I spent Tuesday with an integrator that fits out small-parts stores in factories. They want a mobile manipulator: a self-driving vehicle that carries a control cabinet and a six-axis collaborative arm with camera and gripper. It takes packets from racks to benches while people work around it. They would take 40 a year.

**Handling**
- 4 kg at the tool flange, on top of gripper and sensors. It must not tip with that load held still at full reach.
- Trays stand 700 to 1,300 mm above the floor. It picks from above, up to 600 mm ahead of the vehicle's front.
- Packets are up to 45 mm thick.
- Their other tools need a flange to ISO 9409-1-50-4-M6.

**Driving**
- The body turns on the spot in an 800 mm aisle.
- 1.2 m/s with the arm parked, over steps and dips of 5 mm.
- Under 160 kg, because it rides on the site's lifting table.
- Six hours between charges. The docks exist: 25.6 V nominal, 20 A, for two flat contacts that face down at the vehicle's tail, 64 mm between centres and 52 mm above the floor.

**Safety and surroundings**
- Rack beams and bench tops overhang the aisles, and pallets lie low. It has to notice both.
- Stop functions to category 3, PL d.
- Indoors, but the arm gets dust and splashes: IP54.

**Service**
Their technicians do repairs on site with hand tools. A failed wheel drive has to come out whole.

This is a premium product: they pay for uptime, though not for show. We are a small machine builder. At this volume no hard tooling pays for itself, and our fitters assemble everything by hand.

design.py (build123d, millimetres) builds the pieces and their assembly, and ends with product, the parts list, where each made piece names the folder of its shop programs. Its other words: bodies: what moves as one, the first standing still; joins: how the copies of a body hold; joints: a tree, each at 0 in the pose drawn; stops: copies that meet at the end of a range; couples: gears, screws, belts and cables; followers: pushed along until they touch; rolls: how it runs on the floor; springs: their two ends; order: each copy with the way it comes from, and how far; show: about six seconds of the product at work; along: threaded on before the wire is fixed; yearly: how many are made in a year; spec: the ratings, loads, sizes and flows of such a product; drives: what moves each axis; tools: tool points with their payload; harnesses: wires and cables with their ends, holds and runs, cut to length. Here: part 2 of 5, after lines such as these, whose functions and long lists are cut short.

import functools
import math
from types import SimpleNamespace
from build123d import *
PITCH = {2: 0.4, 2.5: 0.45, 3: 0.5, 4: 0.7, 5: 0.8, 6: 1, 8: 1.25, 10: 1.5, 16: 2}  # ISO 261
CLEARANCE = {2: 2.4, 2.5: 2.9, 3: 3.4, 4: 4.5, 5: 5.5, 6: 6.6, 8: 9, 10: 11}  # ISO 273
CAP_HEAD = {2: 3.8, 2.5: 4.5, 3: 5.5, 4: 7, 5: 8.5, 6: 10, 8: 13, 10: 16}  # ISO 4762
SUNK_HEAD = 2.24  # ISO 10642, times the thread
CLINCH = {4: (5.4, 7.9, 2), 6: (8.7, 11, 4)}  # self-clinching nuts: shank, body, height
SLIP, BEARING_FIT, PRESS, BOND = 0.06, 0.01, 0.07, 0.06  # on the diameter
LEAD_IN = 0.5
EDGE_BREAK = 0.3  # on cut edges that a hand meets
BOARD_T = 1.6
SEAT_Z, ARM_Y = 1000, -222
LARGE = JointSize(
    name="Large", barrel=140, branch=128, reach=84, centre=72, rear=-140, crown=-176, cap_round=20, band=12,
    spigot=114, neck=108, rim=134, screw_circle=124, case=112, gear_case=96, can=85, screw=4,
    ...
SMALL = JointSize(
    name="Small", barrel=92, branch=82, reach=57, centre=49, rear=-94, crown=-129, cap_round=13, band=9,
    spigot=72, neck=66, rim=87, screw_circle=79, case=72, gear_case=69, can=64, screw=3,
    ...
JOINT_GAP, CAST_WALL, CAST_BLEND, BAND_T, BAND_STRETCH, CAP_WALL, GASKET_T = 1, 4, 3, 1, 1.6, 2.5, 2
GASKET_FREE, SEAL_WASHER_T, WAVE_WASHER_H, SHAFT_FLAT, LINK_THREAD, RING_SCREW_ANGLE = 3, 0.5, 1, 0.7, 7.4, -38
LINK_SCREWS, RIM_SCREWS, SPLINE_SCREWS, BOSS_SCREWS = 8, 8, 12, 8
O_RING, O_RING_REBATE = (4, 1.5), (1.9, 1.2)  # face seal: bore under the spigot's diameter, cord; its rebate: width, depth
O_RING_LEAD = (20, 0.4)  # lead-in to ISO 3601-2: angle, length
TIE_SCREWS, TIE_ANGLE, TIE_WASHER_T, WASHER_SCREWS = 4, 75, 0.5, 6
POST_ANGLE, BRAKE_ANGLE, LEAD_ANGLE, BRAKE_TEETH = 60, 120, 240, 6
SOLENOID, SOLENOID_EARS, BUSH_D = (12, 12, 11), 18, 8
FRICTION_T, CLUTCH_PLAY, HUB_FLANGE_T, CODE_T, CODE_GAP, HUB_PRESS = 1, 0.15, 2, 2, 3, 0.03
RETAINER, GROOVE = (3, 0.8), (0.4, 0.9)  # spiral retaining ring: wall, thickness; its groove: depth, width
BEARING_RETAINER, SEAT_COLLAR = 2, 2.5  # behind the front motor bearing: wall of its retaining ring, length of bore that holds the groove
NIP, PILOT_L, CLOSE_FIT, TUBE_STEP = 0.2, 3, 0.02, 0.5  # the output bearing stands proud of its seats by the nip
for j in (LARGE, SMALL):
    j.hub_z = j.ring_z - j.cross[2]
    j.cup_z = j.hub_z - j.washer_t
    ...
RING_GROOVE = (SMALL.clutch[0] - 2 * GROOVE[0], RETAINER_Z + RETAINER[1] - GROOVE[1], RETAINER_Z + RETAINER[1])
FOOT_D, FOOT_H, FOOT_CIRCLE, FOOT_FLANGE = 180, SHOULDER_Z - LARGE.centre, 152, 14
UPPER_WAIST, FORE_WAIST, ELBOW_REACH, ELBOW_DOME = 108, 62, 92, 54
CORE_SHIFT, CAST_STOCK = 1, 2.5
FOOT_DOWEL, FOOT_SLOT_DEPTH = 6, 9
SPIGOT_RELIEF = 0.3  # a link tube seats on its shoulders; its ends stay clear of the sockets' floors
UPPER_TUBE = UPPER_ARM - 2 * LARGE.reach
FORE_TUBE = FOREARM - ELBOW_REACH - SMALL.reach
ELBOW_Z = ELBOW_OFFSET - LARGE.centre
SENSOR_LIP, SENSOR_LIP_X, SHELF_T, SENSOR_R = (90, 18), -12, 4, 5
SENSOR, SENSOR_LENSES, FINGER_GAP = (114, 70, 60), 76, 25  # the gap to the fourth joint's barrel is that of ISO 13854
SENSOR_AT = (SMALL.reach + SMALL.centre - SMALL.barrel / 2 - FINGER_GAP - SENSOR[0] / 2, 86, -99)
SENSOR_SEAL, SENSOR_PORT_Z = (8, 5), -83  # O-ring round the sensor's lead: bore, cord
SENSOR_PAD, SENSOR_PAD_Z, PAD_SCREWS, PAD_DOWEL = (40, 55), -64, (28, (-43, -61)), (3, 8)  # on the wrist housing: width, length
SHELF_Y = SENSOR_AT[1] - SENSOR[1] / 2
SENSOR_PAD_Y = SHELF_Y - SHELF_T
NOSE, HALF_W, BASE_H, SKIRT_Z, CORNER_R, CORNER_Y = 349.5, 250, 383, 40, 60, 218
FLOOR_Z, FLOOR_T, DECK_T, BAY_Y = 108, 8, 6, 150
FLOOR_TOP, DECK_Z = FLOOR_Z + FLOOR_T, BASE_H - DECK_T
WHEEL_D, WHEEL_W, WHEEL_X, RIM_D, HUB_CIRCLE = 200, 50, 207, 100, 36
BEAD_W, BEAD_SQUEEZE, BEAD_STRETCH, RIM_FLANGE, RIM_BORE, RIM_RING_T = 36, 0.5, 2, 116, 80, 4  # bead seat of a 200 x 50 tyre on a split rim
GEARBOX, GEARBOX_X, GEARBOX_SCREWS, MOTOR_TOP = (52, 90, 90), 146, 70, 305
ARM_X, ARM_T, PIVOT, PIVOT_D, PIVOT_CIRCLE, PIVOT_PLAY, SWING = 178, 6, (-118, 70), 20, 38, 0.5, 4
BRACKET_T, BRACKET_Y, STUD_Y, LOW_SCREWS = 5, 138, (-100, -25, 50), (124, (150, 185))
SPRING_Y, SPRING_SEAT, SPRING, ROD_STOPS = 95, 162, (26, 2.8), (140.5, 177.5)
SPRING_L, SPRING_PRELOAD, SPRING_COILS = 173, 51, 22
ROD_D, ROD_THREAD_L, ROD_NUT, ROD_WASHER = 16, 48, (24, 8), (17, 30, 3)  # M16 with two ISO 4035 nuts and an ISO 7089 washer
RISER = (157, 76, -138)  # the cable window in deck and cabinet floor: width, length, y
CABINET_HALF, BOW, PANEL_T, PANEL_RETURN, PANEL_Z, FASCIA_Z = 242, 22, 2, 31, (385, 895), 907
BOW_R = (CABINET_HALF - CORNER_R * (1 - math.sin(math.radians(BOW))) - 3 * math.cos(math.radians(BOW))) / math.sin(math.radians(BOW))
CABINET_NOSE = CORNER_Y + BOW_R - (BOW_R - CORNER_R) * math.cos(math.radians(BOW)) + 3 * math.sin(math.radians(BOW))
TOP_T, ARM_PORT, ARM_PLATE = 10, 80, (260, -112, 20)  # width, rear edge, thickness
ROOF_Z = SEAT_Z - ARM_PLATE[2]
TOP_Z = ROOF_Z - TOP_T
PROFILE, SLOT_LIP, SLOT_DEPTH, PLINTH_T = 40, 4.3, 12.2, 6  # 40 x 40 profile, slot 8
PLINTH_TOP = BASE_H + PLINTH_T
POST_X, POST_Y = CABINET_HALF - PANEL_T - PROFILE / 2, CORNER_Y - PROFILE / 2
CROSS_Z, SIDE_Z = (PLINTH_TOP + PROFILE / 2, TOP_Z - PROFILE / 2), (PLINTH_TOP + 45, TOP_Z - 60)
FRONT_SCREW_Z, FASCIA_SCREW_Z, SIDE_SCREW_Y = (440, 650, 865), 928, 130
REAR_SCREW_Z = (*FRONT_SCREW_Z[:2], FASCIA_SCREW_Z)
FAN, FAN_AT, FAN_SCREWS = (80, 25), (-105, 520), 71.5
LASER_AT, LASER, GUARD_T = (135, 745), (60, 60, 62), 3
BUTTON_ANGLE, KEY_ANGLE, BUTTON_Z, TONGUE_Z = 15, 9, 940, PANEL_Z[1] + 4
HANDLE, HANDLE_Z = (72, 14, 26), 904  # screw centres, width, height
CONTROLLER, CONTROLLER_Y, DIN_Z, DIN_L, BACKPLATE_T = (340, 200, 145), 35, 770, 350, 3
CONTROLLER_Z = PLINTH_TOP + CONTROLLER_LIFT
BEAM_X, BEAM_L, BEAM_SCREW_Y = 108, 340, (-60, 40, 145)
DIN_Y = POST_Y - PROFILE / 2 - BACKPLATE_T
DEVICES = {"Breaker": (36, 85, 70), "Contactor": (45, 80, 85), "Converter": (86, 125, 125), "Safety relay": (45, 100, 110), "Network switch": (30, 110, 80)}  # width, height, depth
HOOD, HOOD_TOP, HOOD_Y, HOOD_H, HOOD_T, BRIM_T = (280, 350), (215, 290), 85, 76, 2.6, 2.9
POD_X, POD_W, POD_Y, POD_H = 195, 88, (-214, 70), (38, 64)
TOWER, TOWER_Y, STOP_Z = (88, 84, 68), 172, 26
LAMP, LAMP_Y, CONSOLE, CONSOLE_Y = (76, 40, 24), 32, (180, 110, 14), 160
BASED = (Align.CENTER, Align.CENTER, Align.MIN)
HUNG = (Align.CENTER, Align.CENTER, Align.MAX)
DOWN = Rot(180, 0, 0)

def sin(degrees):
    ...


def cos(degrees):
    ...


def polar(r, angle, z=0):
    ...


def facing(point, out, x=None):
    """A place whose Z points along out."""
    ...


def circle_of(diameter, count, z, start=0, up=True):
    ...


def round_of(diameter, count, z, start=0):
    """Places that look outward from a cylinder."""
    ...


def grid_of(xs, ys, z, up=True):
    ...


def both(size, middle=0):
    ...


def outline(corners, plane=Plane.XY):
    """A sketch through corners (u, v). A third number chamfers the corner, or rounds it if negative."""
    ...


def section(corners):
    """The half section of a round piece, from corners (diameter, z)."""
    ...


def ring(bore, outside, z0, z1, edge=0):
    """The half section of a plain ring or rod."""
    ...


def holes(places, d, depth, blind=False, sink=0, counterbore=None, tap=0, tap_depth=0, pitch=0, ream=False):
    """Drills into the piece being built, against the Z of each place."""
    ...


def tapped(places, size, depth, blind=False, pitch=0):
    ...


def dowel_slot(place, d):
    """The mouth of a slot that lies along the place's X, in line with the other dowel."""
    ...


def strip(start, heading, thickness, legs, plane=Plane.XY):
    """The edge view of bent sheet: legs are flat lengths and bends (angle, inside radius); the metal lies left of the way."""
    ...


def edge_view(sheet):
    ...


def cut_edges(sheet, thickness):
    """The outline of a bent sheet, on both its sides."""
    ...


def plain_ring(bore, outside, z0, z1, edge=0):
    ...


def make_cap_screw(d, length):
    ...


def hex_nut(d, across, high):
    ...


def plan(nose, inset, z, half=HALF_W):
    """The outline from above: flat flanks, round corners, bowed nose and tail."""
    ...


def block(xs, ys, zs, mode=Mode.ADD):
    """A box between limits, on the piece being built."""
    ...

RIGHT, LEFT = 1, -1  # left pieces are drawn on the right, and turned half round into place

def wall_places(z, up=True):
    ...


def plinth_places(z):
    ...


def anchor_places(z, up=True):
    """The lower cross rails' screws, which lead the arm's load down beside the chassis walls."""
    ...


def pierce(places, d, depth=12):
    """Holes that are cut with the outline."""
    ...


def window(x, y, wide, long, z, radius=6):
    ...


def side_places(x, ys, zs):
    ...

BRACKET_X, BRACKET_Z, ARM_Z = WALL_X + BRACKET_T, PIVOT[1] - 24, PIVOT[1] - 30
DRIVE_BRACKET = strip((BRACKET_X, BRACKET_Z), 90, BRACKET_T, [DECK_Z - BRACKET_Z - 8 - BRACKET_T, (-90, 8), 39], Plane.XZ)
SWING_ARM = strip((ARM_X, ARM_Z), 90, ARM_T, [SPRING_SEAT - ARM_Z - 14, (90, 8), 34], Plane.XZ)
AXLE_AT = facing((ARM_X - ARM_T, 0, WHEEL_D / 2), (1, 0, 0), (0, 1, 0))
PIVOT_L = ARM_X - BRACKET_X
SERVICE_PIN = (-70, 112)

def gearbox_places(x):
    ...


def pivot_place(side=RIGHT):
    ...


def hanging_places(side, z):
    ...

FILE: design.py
def make_drive_bracket(side):
    with BuildPart() as bracket:
        extrude(edge_view(DRIVE_BRACKET), BRACKET_Y, both=True)
        extrude(outline([(-85, ARM_Z), (-20, 125, -20), (BRACKET_Y + 5, 125), (BRACKET_Y + 5, ARM_Z)], Plane.YZ), 200, mode=Mode.SUBTRACT)
        extrude(outline([(-85, 170, -20), (85, 170, -20), (85, 325, -20), (-85, 325, -20)], Plane.YZ), 200, mode=Mode.SUBTRACT)
        pierce(side_places(BRACKET_X, both(2 * LOW_SCREWS[0]), LOW_SCREWS[1]), 7)
        pierce([pivot_place()], CLEARANCE[10])
        pierce(side_places(BRACKET_X, [SERVICE_PIN[0] - 3], [SERVICE_PIN[1] + 3]), 6.2)
        pierce([Pos(GEARBOX_X, SPRING_Y, DECK_Z)], CLEARANCE[6])
        chamfer(cut_edges(bracket, BRACKET_T), EDGE_BREAK)
        if side == LEFT:
            mirror(about=Plane.XZ, mode=Mode.REPLACE)
        holes(hanging_places(side, DECK_Z), 6, BRACKET_T)
    return bracket.part


def make_swing_arm(side):
    y, z = PIVOT
    with BuildPart() as arm:
        extrude(edge_view(SWING_ARM), BAY_Y, both=True)
        extrude(outline([(y - 29, z - 28, -25), (y + 20, z - 28, -30), (-50, 53, -30), (55, 53, -15), (SPRING_Y + 20, 110, -20), (SPRING_Y + 20, 170), (SPRING_Y - 20, 170), (SPRING_Y - 20, 140, -4), (58, 140, -4), (50, 146, -4),
                         (-50, 146, -20), (y - 29, z + 28, -25)], Plane.YZ), 200, mode=Mode.INTERSECT)
        pierce([AXLE_AT], 54)
        pierce(gearbox_places(ARM_X), CLEARANCE[6])
        pierce([pivot_place() * Pos(0, 0, PIVOT_L)], PIVOT_D + 1)
        pierce([pivot_place() * p for p in circle_of(PIVOT_CIRCLE, 3, PIVOT_L)], CLEARANCE[5])
        pierce(side_places(ARM_X, SERVICE_PIN[:1], SERVICE_PIN[1:]), 6.2)
        with BuildSketch(Plane.XY.offset(SPRING_SEAT)):
            with Locations((GEARBOX_X, SPRING_Y)):
                SlotOverall(25, 11, rotation=90)
        extrude(amount=-ARM_T, mode=Mode.SUBTRACT)
        if side == LEFT:
            mirror(about=Plane.XZ, mode=Mode.REPLACE)
    return arm.part


def make_pivot_pin():
    with BuildPart() as pin:
        revolve(section([(0, 0), (34, 0, LEAD_IN), (34, 4, LEAD_IN), (PIVOT_D - SLIP, 4), (PIVOT_D - SLIP, PIVOT_L + PIVOT_PLAY, LEAD_IN), (0, PIVOT_L + PIVOT_PLAY)]), Axis.Z)
        tapped([DOWN], 10, 19, blind=True)
        tapped([Pos(0, 0, PIVOT_L + PIVOT_PLAY)], 6, 12, blind=True)
    return pin.part


def make_pivot_hub():
    top = PIVOT_L - ARM_T
    with BuildPart() as hub:
        revolve(section([(23, 5, LEAD_IN), (49, 5, 1), (49, top, LEAD_IN), (30.5, top), (30.5, top - 1), (23, top - 1, LEAD_IN)]), Axis.Z)
        tapped(circle_of(PIVOT_CIRCLE, 3, top), 5, 12, blind=True)
    return hub.part


def make_pivot_bush():
    with BuildPart() as bush:
        revolve(section([(PIVOT_D, 1), (30, 1), (30, 0), (23 + PRESS, 0), (23 + PRESS, -15, LEAD_IN), (PIVOT_D, -15)]), Axis.Z)
    return bush.part


def make_stop_washer():
    return plain_ring(CLEARANCE[6], 26, 0, 3)


def make_spring_rod():
    """Guides the spring, which two nuts on its thread preload; its shoulder and the washer at its end limit the wheel's travel."""
    top = DECK_Z - BRACKET_T
    with BuildPart() as rod:
        revolve(section([(0, ROD_STOPS[0]), (10, ROD_STOPS[0], 0.3), (10, ROD_STOPS[1]), (ROD_D, ROD_STOPS[1], 0.3), (ROD_D, top, 1.3), (0, top)]), Axis.Z)
        tapped([Pos(0, 0, top), Pos(0, 0, ROD_STOPS[0]) * DOWN], 6, 12, blind=True)
    return rod.part


def make_spring_nut():
    return hex_nut(ROD_D, *ROD_NUT)


def make_spring_seat():
    return plain_ring(*ROD_WASHER[:2], 0, ROD_WASHER[2])


def make_wheel_spring():
    return plain_ring(SPRING[0] - 2 * SPRING[1], SPRING[0], 0, SPRING_L)


def make_wheel_motor():
    """Right-angle gearbox with the motor, brake and encoder standing on it."""
    with BuildPart() as motor:
        with Locations((GEARBOX_X, 0, WHEEL_D / 2)):
            Box(*GEARBOX)
        fillet(motor.edges().filter_by(Axis.X), 10)
        revolve(Pos(GEARBOX_X, 0, 0) * section([(0, 140), (51, 140), (51, 245), (47, 246), (47, 272), (50, 273), (50, MOTOR_TOP, 3), (0, MOTOR_TOP)]), Axis((GEARBOX_X, 0, 0), (0, 0, 1)))
        holes([AXLE_AT], 30.1, 30)
        holes(gearbox_places(ARM_X - ARM_T), 6, 12)
    return motor.part


def make_wheel_flange():
    with BuildPart() as flange:
        revolve(section([(0, -29.9), (30, -29.9), (30, 0.5), (50, 0.5), (50, 12), (20 - SLIP, 12), (20 - SLIP, 17, LEAD_IN), (0, 17)]), Axis.Z)
        holes(circle_of(HUB_CIRCLE, 4, 12), 6, 11)
    return flange.part


TYRE_Z = WHEEL_X - (ARM_X - ARM_T)
BEAD_Z = both(BEAD_W, TYRE_Z)


def rim_places(z):
    return circle_of((RIM_D + RIM_BORE) / 2, 6, z, 30)


def make_wheel_rim():
    with BuildPart() as rim:
        revolve(section([(20, 12, LEAD_IN), (RIM_FLANGE, 12, LEAD_IN), (RIM_FLANGE, BEAD_Z[0], 1), (RIM_D, BEAD_Z[0]), (RIM_D, BEAD_Z[1], 1), (RIM_BORE, BEAD_Z[1], LEAD_IN), (RIM_BORE, 20, -5), (20, 20, LEAD_IN)]), Axis.Z)
        holes(circle_of(HUB_CIRCLE, 4, 20), CLEARANCE[6], 8)
        tapped(rim_places(BEAD_Z[1]), 5, 13, blind=True)
    return rim.part


def make_rim_ring():
    """The rim's loose flange, which clamps the tyre's beads."""
    with BuildPart() as flange:
        revolve(ring(RIM_BORE - 4, RIM_FLANGE, BEAD_Z[1], BEAD_Z[1] + RIM_RING_T), Axis.Z)
        pierce(rim_places(BEAD_Z[1]), CLEARANCE[5])
    return flange.part


def make_tyre():
    """Drawn as sold: its beads are wider and tighter than the rim holds them."""
    (z0, z1), (b0, b1), heel, bead = both(WHEEL_W, TYRE_Z), both(BEAD_W + 2 * BEAD_SQUEEZE, TYRE_Z), RIM_FLANGE + 2, RIM_D - BEAD_STRETCH
    with BuildPart() as tyre:
        revolve(section([(bead, b0, 1), (heel, b0), (heel + 26, z0, -15), (WHEEL_D, z0, -14), (WHEEL_D, z1, -14), (heel + 26, z1, -15), (heel, b1), (bead, b1, 1)]), Axis.Z)
    return tyre.part


# ================================================================ cabinet: frame and equipment
def profile_section():
    half, floor = PROFILE / 2, PROFILE / 2 - SLOT_DEPTH
    side = [(half + 1, 4.1), (half - SLOT_LIP, 4.1), (half - SLOT_LIP, 10), (13, 10), (floor, 4.8)]
    with BuildSketch() as sketch:
        RectangleRounded(PROFILE, PROFILE, 3)
        Circle(3.4, mode=Mode.SUBTRACT)
        with PolarLocations(0, 4):
            add(outline(side + [(x, -y) for x, y in side[::-1]]), mode=Mode.SUBTRACT)
        with GridLocations(30, 30, 2, 2):
            RectangleRounded(6.4, 6.4, 1.2, mode=Mode.SUBTRACT)
    return sketch.sketch


def rail_screw_places(inset):
    """On a post, in its own frame: the cross rails' screws from +X, the side rails' from +Y."""
    return [[facing(polar(PROFILE / 2 - inset, a, z - PLINTH_TOP), polar(1, a)) for z in heights] for a, heights in ((0, CROSS_Z), (90, SIDE_Z))]


def make_post(side):
    cross, along = rail_screw_places(0)
    with BuildPart() as post:
        extrude(profile_section(), TOP_Z - PLINTH_TOP)
        holes(cross + [Rot(0, 0, 90 - 90 * side) * p for p in along], CLEARANCE[8], PROFILE, counterbore=(15, SLOT_DEPTH + 0.3))
    return post.part


def frame_rail(length):
    with BuildPart() as rail:
        extrude(profile_section(), length / 2, both=True)
        holes([Pos(0, 0, length / 2), Pos(0, 0, -length / 2) * DOWN], 6.8, 24, blind=True, tap=8, tap_depth=20, pitch=PITCH[8])
    return rail.part


def make_cross_rail():
    return frame_rail(2 * POST_X - PROFILE)


def make_side_rail():
    return frame_rail(2 * POST_Y - PROFILE)


def make_roof_beam():
    """Stiffens the top plate against the arm's moment."""
    with BuildPart() as beam:
        extrude(profile_section(), BEAM_L / 2, both=True)
    return beam.part


def slot_nut(d):
    """Lies along X under the slot's lips; Z = 0 is the profile's face."""
    with BuildPart() as nut:
        extrude(outline([(-7, -SLOT_LIP), (-7, -SLOT_LIP - 6, 2.5), (7, -SLOT_LIP - 6, 2.5), (7, -SLOT_LIP)], Plane.YZ), 10, both=True)
        holes([Pos(0, 0, -SLOT_LIP)], d, 6)
    return nut.part


def make_slot_nut_m5():
    return slot_nut(5)


def make_slot_nut_m8():
    return slot_nut(8)


def controller_places(z):
    return grid_of(both(CONTROLLER[0] + 20), both(CONTROLLER[1] - 40, CONTROLLER_Y), z)


def make_cabinet_floor():
    with BuildPart() as plate:
        block(both(2 * POST_X + PROFILE - 2), both(2 * POST_Y + PROFILE), (BASE_H, PLINTH_TOP))
        fillet(plate.edges().filter_by(Axis.Z), 3)
        window(0, RISER[2], *RISER[:2], BASE_H)
        window(0, 42, 146, 206, BASE_H)
        for x in both(2 * GEARBOX_X):
            window(x, 0, 36, 230, BASE_H)
        pierce([p for p in wall_places(BASE_H) if p.position.Y < POST_Y], 13)
        pierce(plinth_places(BASE_H), CLEARANCE[6])
        pierce(anchor_places(BASE_H), CLEARANCE[8])
        tapped(controller_places(PLINTH_TOP), 5, PLINTH_T)
    return plate.part


def backplate_places(y):
    return [facing((x, y, z), (0, -1, 0), (1, 0, 0)) for z in CROSS_Z for x in both(320)]


DIN_AT = facing((0, DIN_Y, DIN_Z), (0, -1, 0), (1, 0, 0))


def make_backplate():
    """Carries the DIN rail and braces the frame; drawn flat about the rail's middle."""
    with BuildPart() as plate:
        block(both(380), (CROSS_Z[0] - 18 - DIN_Z, CROSS_Z[1] + 16 - DIN_Z), (-BACKPLATE_T, 0))
        fillet(plate.edges().filter_by(Axis.Z), 5)
        window(0, -195, 280, 130, 0, 20)
        pierce([DIN_AT.inverse() * p for p in backplate_places(DIN_Y)], CLEARANCE[5])
        holes(grid_of(both(DIN_L - 20), [0], 0), CLINCH[4][0], BACKPLATE_T)
    return plate.part


def gusset_places():
    """In the gusset's own frame: two on the post, one on the rail."""
    return [Rot(0, 0, 90), Pos(0, -110) * Rot(0, 0, 90), Pos(-100, 0)]


def make_gusset():
    with BuildPart() as gusset:
        extrude(outline([(14, 16, -4), (-116, 16, -4), (-116, -14, -4), (-14, -126, -4), (14, -126, -4)]), 1.5, both=True)
        pierce(gusset_places(), CLEARANCE[5])
    return gusset.part


def make_din_rail():
    """Top-hat rail 35 x 7.5 to EN 60715."""
    half = [(13.5, 0), (13.5, 6.5), (17.5, 6.5), (17.5, 7.5), (12.5, 7.5), (12.5, 1)]
    with BuildPart() as rail:
        extrude(outline(half + [(-y, z) for y, z in half[::-1]], Plane.YZ), DIN_L / 2, both=True)
        pierce(grid_of(both(DIN_L - 20), [0], 0), CLEARANCE[4])
    return rail.part


def din_device(name):
    wide, high, deep = DEVICES[name]
    with BuildPart() as device:
        extrude(outline([(-high / 2, 3.5), (high / 2, 3.5), (high / 2, deep, 8), (-high / 2, deep, 8)], Plane.YZ), wide / 2, both=True)
        extrude(outline([(s * y, z) for s, way in ((1, 1), (-1, -1)) for y, z in [(18.5, 3.5), (17, 6), (17, 6.5), (17.5, 6.5), (17.5, 7.5)][::way]], Plane.YZ), wide, both=True, mode=Mode.SUBTRACT)
        block(both(wide - 8), both(30), (deep, deep + 4))
    return device.part


def make_breaker():
    return din_device("Breaker")


def make_contactor():
    return din_device("Contactor")


def make_converter():
    return din_device("Converter")


def make_safety_relay():
    return din_device("Safety relay")


def make_network_switch():
    return din_device("Network switch")


def make_arm_controller():
    with BuildPart() as case:
        block(both(CONTROLLER[0]), both(CONTROLLER[1], CONTROLLER_Y), (CONTROLLER_Z, CONTROLLER_Z + CONTROLLER[2]))
        fillet(case.edges().filter_by(Axis.Z), 6)
        block(both(CONTROLLER[0] + 36), both(CONTROLLER[1] - 20, CONTROLLER_Y), (CONTROLLER_Z, CONTROLLER_Z + 5))
        for x in both(CONTROLLER[0]):
            for z in range(25, 126, 20):
                block(both(6, x), both(140, CONTROLLER_Y), both(8, CONTROLLER_Z + z), Mode.SUBTRACT)
        holes(controller_places(CONTROLLER_Z + 5), CLEARANCE[5], 5)
    return case.part


def fan_places(z):
    return grid_of(both(FAN_SCREWS), both(FAN_SCREWS), z)


def make_fan():
    with BuildPart() as fan:
        Box(FAN[0], FAN[0], FAN[1], align=HUNG)
        fillet(fan.edges().filter_by(Axis.Z), 4)
        revolve(ring(32, FAN[0] - 4, -FAN[1], 0), Axis.Z, mode=Mode.SUBTRACT)
        with Locations(*[Rot(0, 0, 360 * k / 7) * Pos(26.5, 0, -FAN[1] / 2) * Rot(40, 0, 0) for k in range(7)]):
            Box(24, 18, 1.2)
        holes(fan_places(0), 4, 10)
    return fan.part


# ================================================================ cabinet: shell
def bowed(inset, flat):
    """An end panel from above: a return on each flank, two rolled corners and the bow."""
    corner = (90 - BOW, CORNER_R - PANEL_T - inset)
    return strip((inset - CABINET_HALF, flat - CORNER_Y), -90, PANEL_T, [flat, corner, 3, (2 * BOW, BOW_R - PANEL_T - inset), 3, corner, flat])


END_PANEL = bowed(0, PANEL_RETURN)
GAP_STRIP = strip((PANEL_T - CABINET_HALF + (CORNER_R - PANEL_T) * (1 - cos(12)) - 4 * sin(12), -CORNER_Y - (CORNER_R - PANEL_T) * sin(12) + 4 * cos(12)), -78, PANEL_T,
                  [4, (78 - BOW, CORNER_R - 2 * PANEL_T), 3, (2 * BOW, BOW_R - 2 * PANEL_T), 3, (78 - BOW, CORNER_R - 2 * PANEL_T), 4])


def return_places(heights, x=CABINET_HALF):
    return [facing((side * x, -POST_Y, z), (side, 0, 0), (0, 0, 1)) for side in (RIGHT, LEFT) for z in heights]


def button_places(inset=0):
    """Two push buttons and the key switch."""
    return [Pos(0, BOW_R - CABINET_NOSE, 0) * facing(polar(BOW_R - inset, a - 90, BUTTON_Z), polar(1, a - 90), (0, 0, 1)) for a in (*both(2 * BUTTON_ANGLE), KEY_ANGLE)]


def end_panel(z0, z1, heights):
    extrude(Pos(0, 0, z0) * edge_view(END_PANEL), z1 - z0)
    pierce(return_places(heights), 6)


def make_front_panel():
    with BuildPart() as panel:
        end_panel(*PANEL_Z, FRONT_SCREW_Z)
        chamfer(cut_edges(panel, PANEL_T), EDGE_BREAK)
    return panel.part


def make_rear_panel():
    with BuildPart() as panel:
        end_panel(PANEL_Z[0], TOP_Z - 1, REAR_SCREW_Z)
        chamfer(cut_edges(panel, PANEL_T), EDGE_BREAK)
    return panel.part


def make_fascia():
    """Between the buttons a tongue reaches down and narrows the gap above the front panel."""
    with BuildPart() as panel:
        end_panel(TONGUE_Z, TOP_Z - 1, [FASCIA_SCREW_Z])
        x, y, _ = polar(2 * BOW_R, BUTTON_ANGLE - 90)
        for side in (RIGHT, LEFT):
            extrude(Pos(0, BOW_R - CABINET_NOSE) * outline([(0, 0), (side * x, y), (side * BOW_R, y), (side * BOW_R, 0)]), FASCIA_Z, mode=Mode.SUBTRACT)
        pierce(button_places(), 22.3)
        chamfer(cut_edges(panel, PANEL_T), EDGE_BREAK)
    return panel.part


def make_gap_strip():
    """Backs the gap between front panel and fascia."""
    with BuildPart() as band:
        extrude(Pos(0, 0, PANEL_Z[1] - 10) * edge_view(GAP_STRIP), FASCIA_Z - PANEL_Z[1] + 20)
    return band.part


def make_fascia_boss():
    with BuildPart() as boss:
        block(both(112), (-CABINET_NOSE - 12, 10 - CABINET_NOSE), (PANEL_Z[1] + 1, TOP_Z - 1))
        fillet(boss.faces().sort_by(Axis.Y)[0].edges(), 4)
        block(both(100), (-CABINET_NOSE - 9, 10 - CABINET_NOSE), (TONGUE_Z + 6, TOP_Z - 7), Mode.SUBTRACT)
        with Locations((0, BOW_R - CABINET_NOSE, BUTTON_Z)):
            Cylinder(BOW_R, 100, mode=Mode.SUBTRACT)
    return boss.part


PANEL_AT = facing((CABINET_HALF, 0, 0), (1, 0, 0), (0, 1, 0))


def panel_places(z):
    return grid_of(both(2 * SIDE_SCREW_Y), SIDE_Z, z)


def laser_places(z):
    return grid_of(both(40), [0], z, up=False)


def handle_places(z):
    return grid_of([0], both(HANDLE[0], HANDLE_Z), z, up=False)


def make_panel_handle():
    span, wide, high = HANDLE
    (y0, y1), (v0, v1) = both(span + 12, HANDLE_Z), both(span - 12, HANDLE_Z)
    with BuildPart() as handle:
        extrude(outline([(y0, 0), (y0, high, -12), (y1, high, -12), (y1, 0), (v1, 0), (v1, high - 7, -6), (v0, high - 7, -6), (v0, 0)], Plane.YZ), wide / 2, both=True)
        fillet([e for f in handle.faces().filter_by(Axis.X) for e in f.edges() if e.center().Z > 1], 2)
        holes(handle_places(0), 4, 10)
    return handle.part


def make_side_panel(side):
    """Flat, with X along the flank and Y up."""
    fan, laser = Pos(side * FAN_AT[0], FAN_AT[1]), Pos(side * LASER_AT[0], LASER_AT[1])
    with BuildPart() as panel:
        block(both(2 * (CORNER_Y - PANEL_RETURN - 2)), (PANEL_Z[0] + 12, TOP_Z - 1), (-PANEL_T, 0))
        fillet(panel.edges().filter_by(Axis.Z), 3)
        pierce(panel_places(0), 6)
        pierce([fan * p for p in fan_places(0)] + [laser * p for p in laser_places(0)] + handle_places(0), CLEARANCE[4])
        pierce([laser], 18)
        with BuildSketch():
            for row in range(-32, 33, 8):
                with Locations(fan * Pos(0, row)):
                    SlotOverall(2 * round(math.sqrt(37 ** 2 - row ** 2)), 4.5)
        extrude(amount=-PANEL_T, mode=Mode.SUBTRACT)
    return panel.part


LASER_GUARD = strip((-47, 69), -90, GUARD_T, [63, (90, GUARD_T), 82, (90, GUARD_T), 63], Plane.YZ)


def make_laser_guard():
    with BuildPart() as guard:
        extrude(edge_view(LASER_GUARD), 36, both=True)
        fillet(guard.edges().filter_by(Axis.Y).group_by(Axis.Z)[-1], 25)
        pierce(laser_places(0), CLEARANCE[4], GUARD_T)
        pierce([Pos()], 18, GUARD_T)
    return guard.part


def make_side_laser():
    with BuildPart() as laser:
        Box(*LASER[:2], 36, align=BASED)
        fillet(laser.edges().filter_by(Axis.Z), 8)
        revolve(section([(0, 36), (56, 36), (46, LASER[2], -6), (0, LASER[2])]), Axis.Z)
        holes(laser_places(0), 4, 8)
    return laser.part


def make_push_button():
    with BuildPart() as button:
        revolve(section([(0, -28), (22, -28), (22, 0), (27, 0), (25, 2.5), (18, 2.5), (18, 1.5), (16, 1.5), (16, 3, LEAD_IN), (0, 3)]), Axis.Z)
    return button.part


def make_key_switch():
    with BuildPart() as switch:
        revolve(section([(0, -28), (22, -28), (22, 0), (29, 0), (27, 6), (18, 6), (18, 9, 1), (0, 9)]), Axis.Z)
        block(both(9), both(2), (2, 9), Mode.SUBTRACT)
    return switch.part


def make_stop_button():
    """Mushroom button for a 22.3 hole to IEC 60947-5-1."""
    with BuildPart() as button:
        revolve(section([(0, -28), (22, -28), (22, 0), (30, 0), (30, 8, 1), (20, 8), (20, 14), (38, 14), (38, 28, -7), (0, 28)]), Axis.Z)
    return button.part


def make_button_nut():
    return hex_nut(22, 26, 4)


# ================================================================ cabinet: top
def top_places(z):
    return grid_of(both(280), [-POST_Y], z) + grid_of(both(200), [POST_Y], z)


def plate_places(z):
    """The arm plate's screws: two into the front rail, two into the roof beams."""
    return grid_of(both(2 * BEAM_X), [-POST_Y], z), grid_of(both(2 * BEAM_X), [ARM_PLATE[1] - 16], z)


def beam_places(z):
    return grid_of(both(2 * BEAM_X), BEAM_SCREW_Y, z)


def hood_places(z):
    return grid_of(both(160), both(HOOD[1] + 18, HOOD_Y), z)


def pod_places(z):
    return grid_of([0], (POD_Y[0] + 60, POD_Y[1] - 10), z, up=False)


def tower_places(z):
    return grid_of(both(TOWER[0] - 20), [TOWER_Y - TOWER[1] / 2 + 10], z, up=False)


def make_top_plate():
    with BuildPart() as plate:
        extrude(plan(CABINET_NOSE, 0, TOP_Z, CABINET_HALF), TOP_T)
        window(0, 50, 170, 230, TOP_Z, 25)
        window(0, ARM_Y - 18, 60, 44, TOP_Z, 15)
        pierce(top_places(TOP_Z) + beam_places(TOP_Z) + [p for pair in plate_places(TOP_Z) for p in pair], CLEARANCE[8])
        for x in both(2 * POD_X):
            pierce([Pos(x - math.copysign(15, x), LAMP_Y, TOP_Z)], 20)
            window(x - math.copysign(8, x), TOWER_Y - 9, 56, 24, TOP_Z)
            holes([Pos(x, 0, 0) * p for p in pod_places(TOP_Z) + tower_places(TOP_Z)], CLEARANCE[4], TOP_T)
        tapped(hood_places(ROOF_Z), 4, TOP_T)
    return plate.part


def make_arm_plate():
    with BuildPart() as plate:
        extrude(plan(CABINET_NOSE + 2, 0, ROOF_Z, CABINET_HALF), ARM_PLATE[2])
        block(both(ARM_PLATE[0]), (-NOSE, ARM_PLATE[1]), (ROOF_Z, SEAT_Z), Mode.INTERSECT)
        fillet(plate.edges().filter_by(Axis.Z), 10)
        foot = Pos(0, ARM_Y, SEAT_Z)
        pierce([foot], ARM_PORT, ARM_PLATE[2])
        tapped([foot * p for p in circle_of(FOOT_CIRCLE, 4, 0, 45)], 10, ARM_PLATE[2])
        holes([foot * p for p in circle_of(FOOT_CIRCLE, 2, 0)], FOOT_DOWEL, 9, blind=True, ream=True)
        holes([p for pair in plate_places(SEAT_Z) for p in pair], CLEARANCE[8], ARM_PLATE[2], counterbore=(15, 10))
    return plate.part


def hood_body(wall):
    with BuildPart() as body:
        for size, z, radius in ((HOOD, 0, 35), (HOOD_TOP, HOOD_H - wall, 25)):
            with BuildSketch(Plane.XY.offset(z)):
                RectangleRounded(*[s - 2.4 * wall + 0.85 * wall * (z > 0) for s in size], radius - wall)
        loft()
        fillet(body.faces().sort_by(Axis.Z)[-1].edges(), 12 - wall)
    return body.part


def console_places(z):
    return grid_of(both(CONSOLE[0] - 40), [CONSOLE_Y - HOOD_Y], z, up=False)


def make_hood():
    with BuildPart() as hood:
        add(hood_body(0))
        Box(HOOD[0] + 10, HOOD[1] + 36, BRIM_T, align=BASED)
        add(hood_body(HOOD_T), mode=Mode.SUBTRACT)
        holes([Pos(0, -HOOD_Y, 0) * p for p in hood_places(BRIM_T)], 5, BRIM_T)
        holes([p * DOWN for p in console_places(HOOD_H)], 5, HOOD_T)
        holes([Pos(0, CONSOLE_Y - HOOD_Y - 35, HOOD_H)], 24, HOOD_T)
    return hood.part

def make_operator_panel():
    """Screen, on, off and brake release buttons and key switch"""
    with BuildPart() as panel:
        Box(*CONSOLE, align=BASED)
        fillet(panel.edges().filter_by(Axis.Z), 10)
        chamfer(panel.faces().sort_by(Axis.Z)[-1].edges(), 2)
        block(both(84, 12), both(64), (CONSOLE[2] - 1.5, CONSOLE[2]), Mode.SUBTRACT)
        with Locations(*grid_of((-72, -48), [-32], CONSOLE[2]), *grid_of([72], (-22, 22), CONSOLE[2])):
            Cylinder(8, 3, align=BASED)
        holes([Pos(-60, 18, CONSOLE[2])], 16, 8)
        holes(grid_of(both(CONSOLE[0] - 40), [0], 0, up=False), 4, 9)
    return panel.part


def make_panel_stop():
    with BuildPart() as button:
        revolve(section([(0, -8), (16, -8), (16, 2), (32, 2), (32, 10, -5), (0, 10)]), Axis.Z)
    return button.part


def make_panel_screen():
    with BuildPart() as screen:
        Box(84, 64, 1.5, align=HUNG)
    return screen.part


def pod_body(wall):
    y0, y1 = POD_Y[0] + wall, POD_Y[1] - wall
    with BuildPart() as body:
        extrude(outline([(y0, 0), (y1, 0), (y1, POD_H[1] - wall, wall - 14), (-40, POD_H[1] - wall, -60), (-110, POD_H[0] + 4 - wall, -60), (y0 + 6, POD_H[0] - wall, wall - 18)], Plane.YZ), POD_W / 2 - wall, both=True)
        fillet([e for f in body.faces().filter_by(Axis.X) for e in f.edges() if e.center().Z > 1], 6 - wall)
    return body.part


def screw_bosses(places, high):
    with Locations(*places):
        Cylinder(5.5, high, align=HUNG)
    holes(places, 3.4, 14)


def make_pod():
    with BuildPart() as pod:
        add(pod_body(0))
        add(pod_body(CAP_WALL), mode=Mode.SUBTRACT)
        for place, high in zip(pod_places(0), (POD_H[0] + 0.5, POD_H[1] - 4.5)):
            screw_bosses([place], high)
        holes([Pos(0, LAMP_Y, POD_H[1])], 14, CAP_WALL)
        holes(grid_of(both(LAMP[0] - 24), [LAMP_Y], POD_H[1]), CLEARANCE[3], CAP_WALL)
    return pod.part


def make_status_lamp():
    with BuildPart() as lamp:
        Box(*LAMP, align=BASED)
        fillet(lamp.edges().filter_by(Axis.Z), 14)
        fillet(lamp.faces().sort_by(Axis.Z)[-1].edges(), 7)
        holes(grid_of(both(LAMP[0] - 24), [0], 0, up=False), 3, 8)
    return lamp.part


def tower_body(wall):
    with BuildPart() as body:
        with Locations((0, TOWER_Y, 0)):
            Box(TOWER[0] - 2 * wall, TOWER[1] - 2 * wall, TOWER[2] - wall, align=BASED)
        fillet([e for e in body.edges() if e.center().Z > 1], 11 - wall)
    return body.part


def stop_place(side):
    return facing((side * TOWER[0] / 2, TOWER_Y, STOP_Z), (side, 0, 0))


def make_tower(side):
    """Corner housing for a stop button and an antenna."""
    with BuildPart() as tower:
        add(tower_body(0))
        add(tower_body(3), mode=Mode.SUBTRACT)
        screw_bosses(tower_places(0), TOWER[2] - 2.5)
        holes([stop_place(side), Pos(0, TOWER_Y, TOWER[2])], 22.3, 3)
    return tower.part


def make_antenna():
    with BuildPart() as antenna:
        revolve(section([(0, -9), (22, -9), (22, 0), (62, 0), (56, 30, -14), (0, 30)]), Axis.Z)
    return antenna.part


# ================================================================ arm: links
def link_places(j, diameter):
    """The radial screws that hold a spigot in its socket."""
    return round_of(diameter, LINK_SCREWS, j.band / 2, 180 / LINK_SCREWS)


def socket(j, mouth):
    """Machines a link's socket: bore, band seat and countersunk holes. The mouth's Z points into the link."""
    seat = j.branch - 2 * BAND_T
    bore = section([(0, 0), (j.spigot + 2 * LEAD_IN, 0), (j.spigot, LEAD_IN), (j.spigot, j.band), (0, j.band)])
    for cut in (bore, ring(seat, j.branch + 12, 0, j.band)):
        revolve(mouth * Rot(0, 0, 90) * cut, Axis.Z.located(mouth), mode=Mode.SUBTRACT)
    holes([mouth * p for p in link_places(j, seat)], CLEARANCE[j.screw], (seat - j.spigot) / 2 + 1, sink=SUNK_HEAD * j.screw + 0.5)


def branch_mouth(j):
    return facing((j.reach, 0, -j.centre), (-1, 0, 0), (0, 0, 1))


@functools.cache
def housing_body(j):
    with BuildPart() as body:
        with Locations(Pos(0, 0, j.rear) * Rot(0, 0, 180)):
            Cylinder(j.barrel / 2, -j.rear - JOINT_GAP, align=BASED)
        with Locations(branch_mouth(j)):
            Cylinder(j.branch / 2, j.reach, align=BASED)
        fillet(body.edges().filter_by(GeomType.BSPLINE), CAST_BLEND)
    return body.part


@functools.cache
def housing_room(j):
    with BuildPart() as room:
        revolve(branch_mouth(j) * section([(0, 0), (j.neck, 0), (j.neck, j.band + 2), (j.branch - 2 * CAST_WALL, j.band + 8), (j.branch - 2 * CAST_WALL, j.reach), (0, j.reach)]), Axis.Z.located(branch_mouth(j)))
        with Locations(Pos(0, 0, j.land_z)):
            Cylinder(j.barrel / 2, -j.land_z, align=BASED, mode=Mode.SUBTRACT)
        bore = j.barrel - 2 * CAST_WALL
        revolve(Rot(0, 0, 180) * section([(0, j.rear), (bore, j.rear), (bore, j.land_z, -2.5), (0, j.land_z)]), Axis.Z)
    return room.part


def make_housing(j, body=None):
    """T-shaped casting: the barrel takes the joint, the branch takes the spigot of a neighbour."""
    with BuildPart() as housing:
        add(housing_body(j) if body is None else body)
        add(housing_room(j), mode=Mode.SUBTRACT)
        revolve(section([(0, 0), (j.rim, 0), (j.rim, j.rim_z), (j.case + 2 * LEAD_IN, j.rim_z), (j.case, j.rim_z - LEAD_IN), (j.case, j.land_z - 1), (0, j.land_z - 1)]), Axis.Z, mode=Mode.SUBTRACT)
        revolve(ring(0, j.barrel - 6, j.rear, j.rear + 4), Axis.Z, mode=Mode.SUBTRACT)
        socket(j, branch_mouth(j))
        tapped(circle_of(j.screw_circle, RIM_SCREWS, j.rim_z), j.screw, 2.5 * j.screw, blind=True)
    return housing.part


def make_cap(j):
    """Shell, lip and screw bosses."""
    rim, lip, rise, foot = j.rear - GASKET_T, j.barrel - 6.6, 2, j.board_z - BOARD_T - j.pillar
    with BuildPart() as cap:
        revolve(section([(0, j.crown), (j.barrel / 3, j.crown, -200), (j.barrel - 3, j.crown + rise, -j.cap_round), (j.barrel, rim), (lip, rim), (lip, j.rear + 3, LEAD_IN), (lip - 4, j.rear + 3), (lip - 4, rim - 2),
                         (j.barrel - 2 * CAP_WALL - 0.5, rim - 5), (j.barrel - 3 - 2 * CAP_WALL, j.crown + rise + CAP_WALL, CAP_WALL - j.cap_round), (j.barrel / 3, j.crown + CAP_WALL), (0, j.crown + CAP_WALL)]), Axis.Z)
        with Locations(*circle_of(j.post_circle, 3, foot, POST_ANGLE)):
            Cylinder(5.5, foot - j.crown - 2.2, align=HUNG)
        holes(circle_of(j.post_circle, 3, j.crown, POST_ANGLE, up=False), CLEARANCE[3], foot - j.crown, counterbore=(7.5, foot - j.crown - CAP_WALL))
    return cap.part


def pad_places(y, zs=PAD_SCREWS[1], xs=both(PAD_SCREWS[0])):
    """On the sensor's pad: four screws, and in a further row two dowels with the lead between them."""
    return [facing((x, y, z), (0, 1, 0)) for x in xs for z in zs]


def wrist_body():
    """The sensor's pad is cast on the barrel, with draft and with stock for facing"""
    with BuildPart() as body:
        add(housing_body(SMALL))
        with BuildSketch(Plane.XZ.offset(-SENSOR_PAD_Y - CAST_STOCK)):
            with Locations((0, SENSOR_PAD_Z)):
                RectangleRounded(*SENSOR_PAD, 5)
        extrude(amount=10 + CAST_STOCK, taper=-3)
        fillet(body.edges(Select.NEW), 2)
    return body.part


def make_wrist_housing():
    """The last joint's housing, with a faced pad for the 3D sensor's bracket."""
    casting = make_housing(SMALL, wrist_body())
    with BuildPart() as housing:
        add(casting)
        split(bisect_by=Plane.XZ.offset(-SENSOR_PAD_Y))
        tapped(pad_places(SENSOR_PAD_Y), 4, 9)
        holes(pad_places(SENSOR_PAD_Y, [SENSOR_PORT_Z]), PAD_DOWEL[0], 5, blind=True, ream=True)
        holes(pad_places(SENSOR_PAD_Y, [SENSOR_PORT_Z], [0]), BUSH_D, 6)
    return housing.part


def sensor_places(t=0):
    """Four screws through the bracket's shelf, and two through its lip."""
    x, _, z = SENSOR_AT
    return ([facing((u, SHELF_Y - t, w), (0, -1, 0)) for u in both(SENSOR[0] - 20, x) for w in both(32, z)]
            + [facing((u, SHELF_Y + 11, z - SENSOR[2] / 2 - t), (0, 0, -1)) for u in both(SENSOR_LIP[0] - 20, SENSOR_LIP_X)])


SHELF_Z = (SENSOR_PAD_Z + SENSOR_PAD[1] / 2, SENSOR_AT[2] - SENSOR[2] / 2 + SENSOR_R)
SENSOR_BRACKET = strip((SENSOR_PAD_Y, SHELF_Z[0]), -90, SHELF_T, [SHELF_Z[0] - SHELF_Z[1], (90, SENSOR_R), SENSOR_LIP[1] - SENSOR_R], Plane.YZ)
BRACKET_HOLE, BRACKET_SLOT = [facing(p.position, (0, 1, 0), (1, 0, 0)) for p in pad_places(SHELF_Y, [SENSOR_PORT_Z])]


def make_sensor_bracket():
    """Shelf and lip for the 3D sensor. It is screwed to the housing, so the cap comes off without moving the sensor; one dowel locates it in a hole, the other clocks it in a slot."""
    (left, right), (front, bend), half = both(SENSOR[0] - 4, SENSOR_AT[0]), SHELF_Z, SENSOR_PAD[0] / 2 + 1
    edge, lip, back = SENSOR_AT[2] + SENSOR[2] / 2, SENSOR_LIP_X - SENSOR_LIP[0] / 2, bend - 20
    with BuildPart() as bracket:
        extrude(edge_view(SENSOR_BRACKET), SENSOR[0], both=True)
        extrude(outline([(-half, front, -5), (half, front, -5), (right, edge, -10), (right, back), (lip, back), (lip, bend + 1, -2), (left, bend + 1, -5), (left, edge, -5)], Plane.XZ), 100, both=True, mode=Mode.INTERSECT)
        pierce(pad_places(SHELF_Y, [SENSOR_PORT_Z], [0]), SENSOR_SEAL[0] + 2 * SENSOR_SEAL[1] + 0.5, SHELF_T)
        holes(sensor_places(SHELF_T), CLEARANCE[4], SHELF_T)
        holes(pad_places(SHELF_Y), CLEARANCE[4], SHELF_T)
        holes([BRACKET_HOLE], PAD_DOWEL[0], SHELF_T, ream=True)
        extrude(dowel_slot(BRACKET_SLOT, PAD_DOWEL[0]), -SHELF_T, mode=Mode.SUBTRACT)
    return bracket.part


def make_bracket_dowel():
    return plain_ring(0, PAD_DOWEL[0], 0, PAD_DOWEL[1], 0.3)


def make_sensor_seal():
    with BuildPart() as cord:
        Torus(sum(SENSOR_SEAL) / 2, SENSOR_SEAL[1] / 2)
    return cord.part


def make_wrist_sensor():
    x, y, z = SENSOR_AT
    with BuildPart() as sensor:
        with Locations(SENSOR_AT):
            Box(*SENSOR)
        fillet(sensor.edges(), SENSOR_R)
        holes(grid_of((x, *both(SENSOR_LENSES, x)), [y + 16], z + SENSOR[2] / 2), 24, 3)  # projector and two lenses, looking along the tool axis at what the hand approaches
        holes([Pos(x + 23, y + 5, z - SENSOR[2] / 2) * DOWN], 18, 14)  # service socket
        holes([facing((x - SENSOR[0] / 2, v, z), (-1, 0, 0)) for v in both(36, y)], 10, 8)  # side mounts
        holes(sensor_places(), 4, 8)
    return sensor.part


def make_gasket(j):
    """Closed-cell foam, drawn unsqueezed; the cap presses it by a third."""
    return plain_ring(j.barrel - 6, j.barrel, *both(GASKET_FREE, j.rear - GASKET_T / 2))


def band_bore(j):
    return j.branch - 2 * BAND_T - BAND_STRETCH


def make_band(j):
    """Rubber band, stretched over a link's screws."""
    return plain_ring(band_bore(j), j.branch + 1, 0, j.band)


def make_foot_band():
    return make_band(LARGE)


def tube_corners(j, length, waist, sweep, spigot):
    """The wall of a waisted link tube, with a spigot at each end."""
    bore, ends = j.spigot - 2 * (j.spigot_wall + CORE_SHIFT), (SPIGOT_RELIEF - j.band, length + j.band - SPIGOT_RELIEF)
    inner = j.branch - 2 * CAST_WALL
    lead = (LEAD_IN,) if spigot < j.spigot else ()
    outside = [(spigot, ends[0], *lead), (spigot, 0), (j.branch, 0), (waist - sweep[0], length / 2, -sweep[1]), (j.branch, length), (spigot, length), (spigot, ends[1], *lead)]
    inside = [(bore, ends[1]), (bore, length - 2), (inner - 4, length - 20, -20), (waist - sweep[0] - 2 * CAST_WALL, length / 2, -sweep[1]), (inner - 4, 20, -20), (bore, 2), (bore, ends[0])]
    return outside, inside


UPPER_SHAPE = (LARGE, UPPER_TUBE, UPPER_WAIST, (10, 750))
FORE_SHAPE = (SMALL, FORE_TUBE, FORE_WAIST, (10, 800))


def link_tube(j, length, waist, sweep):
    outside, inside = tube_corners(j, length, waist, sweep, j.spigot - SLIP)
    with BuildPart() as tube:
        revolve(section(outside + inside), Axis.Z)
        tapped([end * p for end in (DOWN, Pos(0, 0, length)) for p in link_places(j, j.spigot)], j.screw, LINK_THREAD, blind=True)
    return tube.part


def make_upper_arm():
    return link_tube(*UPPER_SHAPE)


def make_forearm():
    return link_tube(*FORE_SHAPE)


ELBOW_MOUTH = facing((ELBOW_REACH, 0, ELBOW_Z), (-1, 0, 0), (0, 0, 1))


@functools.cache
def elbow_body(wall=0):
    """The elbow's outside or, with a wall, its room."""
    top, d, small = ELBOW_Z + ELBOW_DOME - wall, LARGE.branch - 2 * wall, SMALL.branch - 2 * wall
    base = [(LARGE.neck, 0), (LARGE.neck, LARGE.band + 2), (d, LARGE.band + 5, -3)] if wall else [(d, 0)]
    tip = [(SMALL.neck, 0), (SMALL.neck, SMALL.band + 2), (small + 1, SMALL.band + 7)] if wall else [(small, 0), (small, SMALL.band + 1)]
    with BuildPart() as body:
        revolve(Rot(0, 0, 180) * section([(0, 0), *base, (d, top - 3, wall - 30), (0, top)]), Axis.Z)
        revolve(ELBOW_MOUTH * section([(0, 0), *tip, (small + 14, ELBOW_REACH - 15), (0, ELBOW_REACH - 15)]), Axis.Z.located(ELBOW_MOUTH))
        if not wall:
            fillet(body.edges().filter_by(GeomType.BSPLINE), CAST_BLEND)
    return body.part


def make_elbow():
    with BuildPart() as elbow:
        add(elbow_body())
        add(elbow_body(CAST_WALL), mode=Mode.SUBTRACT)
        socket(LARGE, Pos())
        socket(SMALL, ELBOW_MOUTH)
    return elbow.part


FOOT_HOLE, FOOT_SLOT = circle_of(FOOT_CIRCLE, 2, 0, up=False)


def foot_pockets():
    with BuildSketch(Plane.XY.offset(FOOT_FLANGE)) as pockets:
        with PolarLocations(FOOT_CIRCLE / 2 + 8, 4, 45):
            SlotCenterToCenter(16, 20)
    return pockets.sketch


def make_foot():
    j, seat = LARGE, LARGE.branch - 2 * BAND_T
    with BuildPart() as foot:
        revolve(section([(126, 0, LEAD_IN), (FOOT_D, 0, 1), (FOOT_D, FOOT_FLANGE, -8), (j.branch + 8, FOOT_H - j.band, -2), (seat, FOOT_H - j.band), (seat, FOOT_H), (j.spigot, FOOT_H, LEAD_IN),
                         (j.spigot, FOOT_H - j.band), (j.neck, FOOT_H - j.band), (j.neck, FOOT_H - j.band - 4), (116, FOOT_H - j.band - 6), (126, FOOT_H - j.band - 16)]), Axis.Z)
        extrude(foot_pockets(), FOOT_H, mode=Mode.SUBTRACT)
        holes(circle_of(FOOT_CIRCLE, 4, FOOT_FLANGE, 45), CLEARANCE[10], FOOT_FLANGE)
        holes([FOOT_HOLE], FOOT_DOWEL, 11, blind=True, ream=True)  # this dowel locates the arm
        extrude(dowel_slot(FOOT_SLOT, FOOT_DOWEL), -FOOT_SLOT_DEPTH, mode=Mode.SUBTRACT)  # this one only clocks it
        holes([Pos(0, 0, FOOT_H) * DOWN * p for p in link_places(j, seat)], CLEARANCE[j.screw], (seat - j.spigot) / 2 + 1, sink=SUNK_HEAD * j.screw + 0.5)
    return foot.part


# ================================================================ arm: joint cartridges
def tie_places(j, z):
    """The long screws that draw the motor onto the gear case."""
    return circle_of(j.post_circle, TIE_SCREWS, z, TIE_ANGLE, up=False)


def make_case(j):
    """Gear case: holds the output bearing, in an H7 sliding fit, in line with the circular spline. Its open back shows the teeth, and lets the wave generator in last."""
    face, seat = j.ring_z - NIP, j.cross[1] + CLOSE_FIT
    with BuildPart() as case:
        revolve(section([(seat, face, LEAD_IN), (j.rim - 0.4, face, 0.3), (j.rim - 0.4, j.rim_z, 0.3), (j.case - SLIP, j.rim_z), (j.case - SLIP, j.land_z), (j.gear_case, j.land_z - 2), (j.gear_case, j.split_z, 1),
                         (j.motor_pilot, j.split_z, LEAD_IN), (j.motor_pilot, j.wall_z), (j.spline + CLOSE_FIT, j.wall_z), (j.spline + CLOSE_FIT, j.hub_z, LEAD_IN), (seat, j.hub_z)]), Axis.Z)
        holes(circle_of(j.screw_circle, RIM_SCREWS, face), CLEARANCE[j.screw], face - j.rim_z)
        tapped(circle_of(j.screw_circle, 2, face, 180 / RIM_SCREWS), 3, face - j.rim_z)
        tapped(circle_of(j.spline_circle, SPLINE_SCREWS, j.split_z, up=False) + tie_places(j, j.split_z), j.screw, j.ledge_t)
    return case.part


def bored_motor_case(j):
    """Holds front motor bearing and stator in line; its pilot centres them in the gear case. Without its ring groove."""
    pilot, seat, bore, nose, mouth = j.motor_pilot - CLOSE_FIT, j.ball[1] - BEARING_FIT, j.stator[1] + BOND, j.wall_z - 1, j.ball_z - SEAT_COLLAR
    with BuildPart() as case:
        revolve(section([(pilot, nose, LEAD_IN), (pilot, j.split_z), (j.can, j.split_z, 0.3), (j.can, j.can_z, LEAD_IN), (bore, j.can_z, LEAD_IN), (bore, j.stator_z), (j.stator[1] - 5, j.stator_z), (j.stator[1] - 5, mouth),
                         (seat, mouth, LEAD_IN), (seat, j.ball_z + j.ball[2]), (j.ball[1] - 3, j.ball_z + j.ball[2]), (j.ball[1] - 3, nose)]), Axis.Z)
        holes(tie_places(j, j.can_z), CLEARANCE[j.screw], j.split_z - j.can_z)
        tapped(circle_of(j.post_circle, 3, j.can_z, POST_ANGLE, up=False), 3, 7.5, blind=True)
    return case.part


def make_motor_case(j):
    """The front bearing lies between a shoulder and a retaining ring: the wave generator's thrust reverses whenever the joint brakes."""
    bored = bored_motor_case(j)
    with BuildPart() as case:
        add(bored)
        revolve(ring(j.ball[0], *j.ball_groove), Axis.Z, mode=Mode.SUBTRACT)
    return case.part


def make_bearing_retainer(j):
    outside = j.ball_groove[0]
    return plain_ring(outside - 2 * BEARING_RETAINER, outside, j.ball_z - RETAINER[1], j.ball_z)


def make_tie_screw(j):
    """Cap screw with a captive washer."""
    with BuildPart() as tie_screw:
        with Locations((0, 0, TIE_WASHER_T)):
            add(make_cap_screw(j.screw, j.tie_screw_l))
        Cylinder(j.screw, TIE_WASHER_T, align=BASED)
    return tie_screw.part


def make_clamp_ring(j):
    """Bears on the output bearing's outer ring before it meets the case, and carries the lip seal."""
    step, hub = -JOINT_GAP - j.screw, j.screw_circle - CAP_HEAD[j.screw] - 1.5
    with BuildPart() as clamp:
        revolve(section([(j.seal[1], -JOINT_GAP, LEAD_IN), (hub, -JOINT_GAP, 0.3), (hub, step), (j.rim - SLIP, step, 0.3), (j.rim - SLIP, j.ring_z, LEAD_IN), (j.seal[1] - 3, j.ring_z),
                         (j.seal[1] - 3, -JOINT_GAP - j.seal[2]), (j.seal[1], -JOINT_GAP - j.seal[2])]), Axis.Z)
        holes(circle_of(j.screw_circle, RIM_SCREWS, step), CLEARANCE[j.screw], step - j.ring_z)
        holes(circle_of(j.screw_circle, 2, step, 180 / RIM_SCREWS), CLEARANCE[3], step - j.ring_z)
    return clamp.part


def washer_places(j, z):
    return circle_of(j.washer_circle, WASHER_SCREWS, z, up=False)


def make_output_flange(j):
    """The spigot for the next link, on a hub that sits in the output bearing. The flexspline's boss lies flat on the hub's turned end, round its pilot.
    The greased O-ring is a face seal: it passes the socket's mouth and screw holes untouched, and the socket's floor squeezes it by a fifth."""
    dish, well, hub = j.spigot - 2 * j.spigot_wall, j.boss_circle + CAP_HEAD[j.boss_screw] + 6, j.cross[0] + BEARING_FIT
    face, pilot, tip, bore = j.hub_z + NIP, j.pilot - CLOSE_FIT, j.cup_z - PILOT_L, j.tube[1] + TUBE_STEP
    rebate, ledge = j.spigot - 2 * O_RING_REBATE[0], j.band - O_RING_REBATE[1]
    angle, lead = O_RING_LEAD
    nose = rebate - 2 * lead * sin(angle) / cos(angle)
    with BuildPart() as flange:
        revolve(section([(dish, j.band, LEAD_IN), (nose, j.band), (rebate, j.band - lead), (rebate, ledge), (j.spigot - SLIP, ledge, 0.3), (j.spigot - SLIP, 0, 0.3), (j.seal[0], 0), (j.seal[0], j.ring_z, LEAD_IN),
                         (hub, j.ring_z), (hub, face, LEAD_IN), (j.cup_seat, face), (j.cup_seat, j.cup_z, 0.3), (pilot, j.cup_z), (pilot, tip, 0.4), (bore, tip),
                         (bore, j.well_z, LEAD_IN), (well, j.well_z), (well, j.web_t, 2), (dish, j.web_t)]), Axis.Z)
        holes(circle_of(j.boss_circle, BOSS_SCREWS, j.cup_z, up=False), CLEARANCE[j.boss_screw], j.well_z - j.cup_z)
        tapped(washer_places(j, face), 3, j.washer_screw_l - j.washer_t + 0.8, blind=True)
        tapped(link_places(j, j.spigot), j.screw, LINK_THREAD, blind=True)
    return flange.part


def make_bearing_washer(j):
    """Clamps the output bearing's inner ring with screws of its own, clear of the flexspline."""
    with BuildPart() as washer:
        revolve(ring(j.cup_seat + 0.4, j.seal[0], j.cup_z, j.hub_z), Axis.Z)
        holes(washer_places(j, j.cup_z), CLEARANCE[3], j.washer_t, sink=SUNK_HEAD * 3)
    return washer.part


def make_cable_tube(j):
    """Bonded into the output and borne in the brake hub: shields the wires from the motor shaft and carries the absolute encoder's ring."""
    bore, d, seat, collar = j.tube[0], j.tube[1] - CLOSE_FIT, j.tube[1] + TUBE_STEP - BOND, j.tube[1] + 2.6
    with BuildPart() as tube:
        revolve(section([(bore, j.well_z + 1.5, 0.3), (collar, j.well_z + 1.5), (collar, j.well_z), (seat, j.well_z), (seat, j.cup_z), (d, j.cup_z - 1.5), (d, j.tube_z, 0.2), (bore, j.tube_z, 0.3)]), Axis.Z)
    return tube.part


def make_tube_bush(j):
    """Rounds a mouth of the cable tube."""
    bore, d = j.tube
    with BuildPart() as bush:
        revolve(section([(bore - 1.2, 1.2, -1), (d - 0.2, 1.2), (d - 0.2, 0), (bore - BOND, 0), (bore - BOND, -5, 0.3), (bore - 1.2, -5)]), Axis.Z)
    return bush.part


def turned_motor_shaft(j, stock=0):
    """Without its flat; stock is what the bearing seats are left over for grinding."""
    seat, shoulder, bore, end = j.ball[0] + BEARING_FIT + 2 * stock, j.ball[0] + 2.4, j.shaft_bore, j.journal - BOND
    rotor_z = j.stator_z - 3
    with BuildPart() as shaft:
        revolve(section([(bore, j.wall_z + j.spline_w), (end, j.wall_z + j.spline_w, 0.4), (end, j.wall_z), (seat, j.wall_z), (seat, j.ball_z), (shoulder, j.ball_z), (shoulder, j.stator_z), (j.rotor[0] + 4, j.stator_z, 0.3),
                         (j.rotor[0] + 4, rotor_z), (j.rotor[0] - BOND, rotor_z), (j.rotor[0] - BOND, j.can_z + 4), (shoulder, j.can_z + 3), (shoulder, j.can_z + 1.5), (seat, j.can_z + 1.5),
                         (seat, j.flange_z, LEAD_IN), (bore, j.flange_z)]), Axis.Z)
    return shaft.part


def make_motor_shaft(j):
    """Its flat drives the wave generator."""
    turned, flat = turned_motor_shaft(j), (j.journal - BOND) / 2 - SHAFT_FLAT
    with BuildPart() as shaft:
        add(turned)
        block((flat, j.journal), both(j.journal), (j.wall_z, 0), Mode.SUBTRACT)
    return shaft.part


def solenoid_place(j):
    return Rot(0, 0, BRAKE_ANGLE) * Pos(j.solenoid_r, 0, j.plate_z) * DOWN


def solenoid_screws(z):
    return grid_of([-1], both(SOLENOID_EARS), z)


def make_rear_plate(j):
    """The rear bearing floats in its seat, on a wave washer."""
    seat, seat_z = j.ball[1], j.can_z + 1.5
    floor = seat_z - j.ball[2] - WAVE_WASHER_H
    with BuildPart() as plate:
        revolve(section([(seat, seat_z, LEAD_IN), (j.stator[1], seat_z, LEAD_IN), (j.stator[1], j.can_z), (j.can, j.can_z), (j.can, j.plate_z, 0.3), (j.ball[1] - 3, j.plate_z, LEAD_IN),
                         (j.ball[1] - 3, floor), (seat, floor)]), Axis.Z)
        holes(circle_of(j.post_circle, 3, j.plate_z, POST_ANGLE, up=False), CLEARANCE[3], j.plate_t)
        holes(tie_places(j, j.plate_z), CLEARANCE[j.screw], j.plate_t)
        holes([Pos(polar(j.lead_r, LEAD_ANGLE, j.plate_z)) * DOWN], BUSH_D, j.plate_t + 1.5)
        tapped([solenoid_place(j) * p for p in solenoid_screws(0)], 2.5, j.plate_t + 1.5)
    return plate.part


def make_wave_washer(j):
    return plain_ring(j.ball[1] - 5, j.ball[1] - 0.3, 0, WAVE_WASHER_H)


def make_cable_bush():
    return plain_ring(BUSH_D - 1.2, BUSH_D - BOND, -7.3, 0)


def turned_brake_hub(j):
    """Without flats and groove. The large hub's flange lies toward the motor, so that a spanner reaches its nut."""
    (sleeve, flange), bore, seat = j.clutch, j.ball[0] + BEARING_FIT - HUB_PRESS, j.tube_ball[1] - BEARING_FIT
    step, floor, back = j.code_z + CODE_T, j.code_z + j.tube_ball[2], j.pack_z + HUB_FLANGE_T
    if j is LARGE:
        outside = [(sleeve, back), (flange, back, 0.3), (flange, j.pack_z), (sleeve, j.pack_z), (sleeve, step, 0.2)]
    else:
        outside = [(sleeve, j.flange_z), (flange, j.flange_z), (flange, step)]
    with BuildPart() as hub:
        revolve(section([(bore, j.rear_z, 0.3), (sleeve, j.rear_z, 0.3), *outside, (j.code[0] - CLOSE_FIT, step), (j.code[0] - CLOSE_FIT, j.code_z, 0.3),
                         (seat, j.code_z, 0.3), (seat, floor), (bore, floor)]), Axis.Z)
    return hub.part


def make_brake_hub(j):
    """Pressed on the motor shaft while the shaft's bare front end stands on the anvil. Its sleeve carries the slip clutch, its end the code disc and the cable tube's bearing."""
    turned, (sleeve, flange) = turned_brake_hub(j), j.clutch
    with BuildPart() as hub:
        add(turned)
        if j is SMALL:
            revolve(ring(RING_GROOVE[0], flange, *RING_GROOVE[1:]), Axis.Z, mode=Mode.SUBTRACT)
        for side in (RIGHT, LEFT):
            block((side * (sleeve / 2 - SHAFT_FLAT), side * flange), both(flange), (j.code_z, j.pack_z) if j is LARGE else (j.flange_z, j.rear_z), Mode.SUBTRACT)
    return hub.part
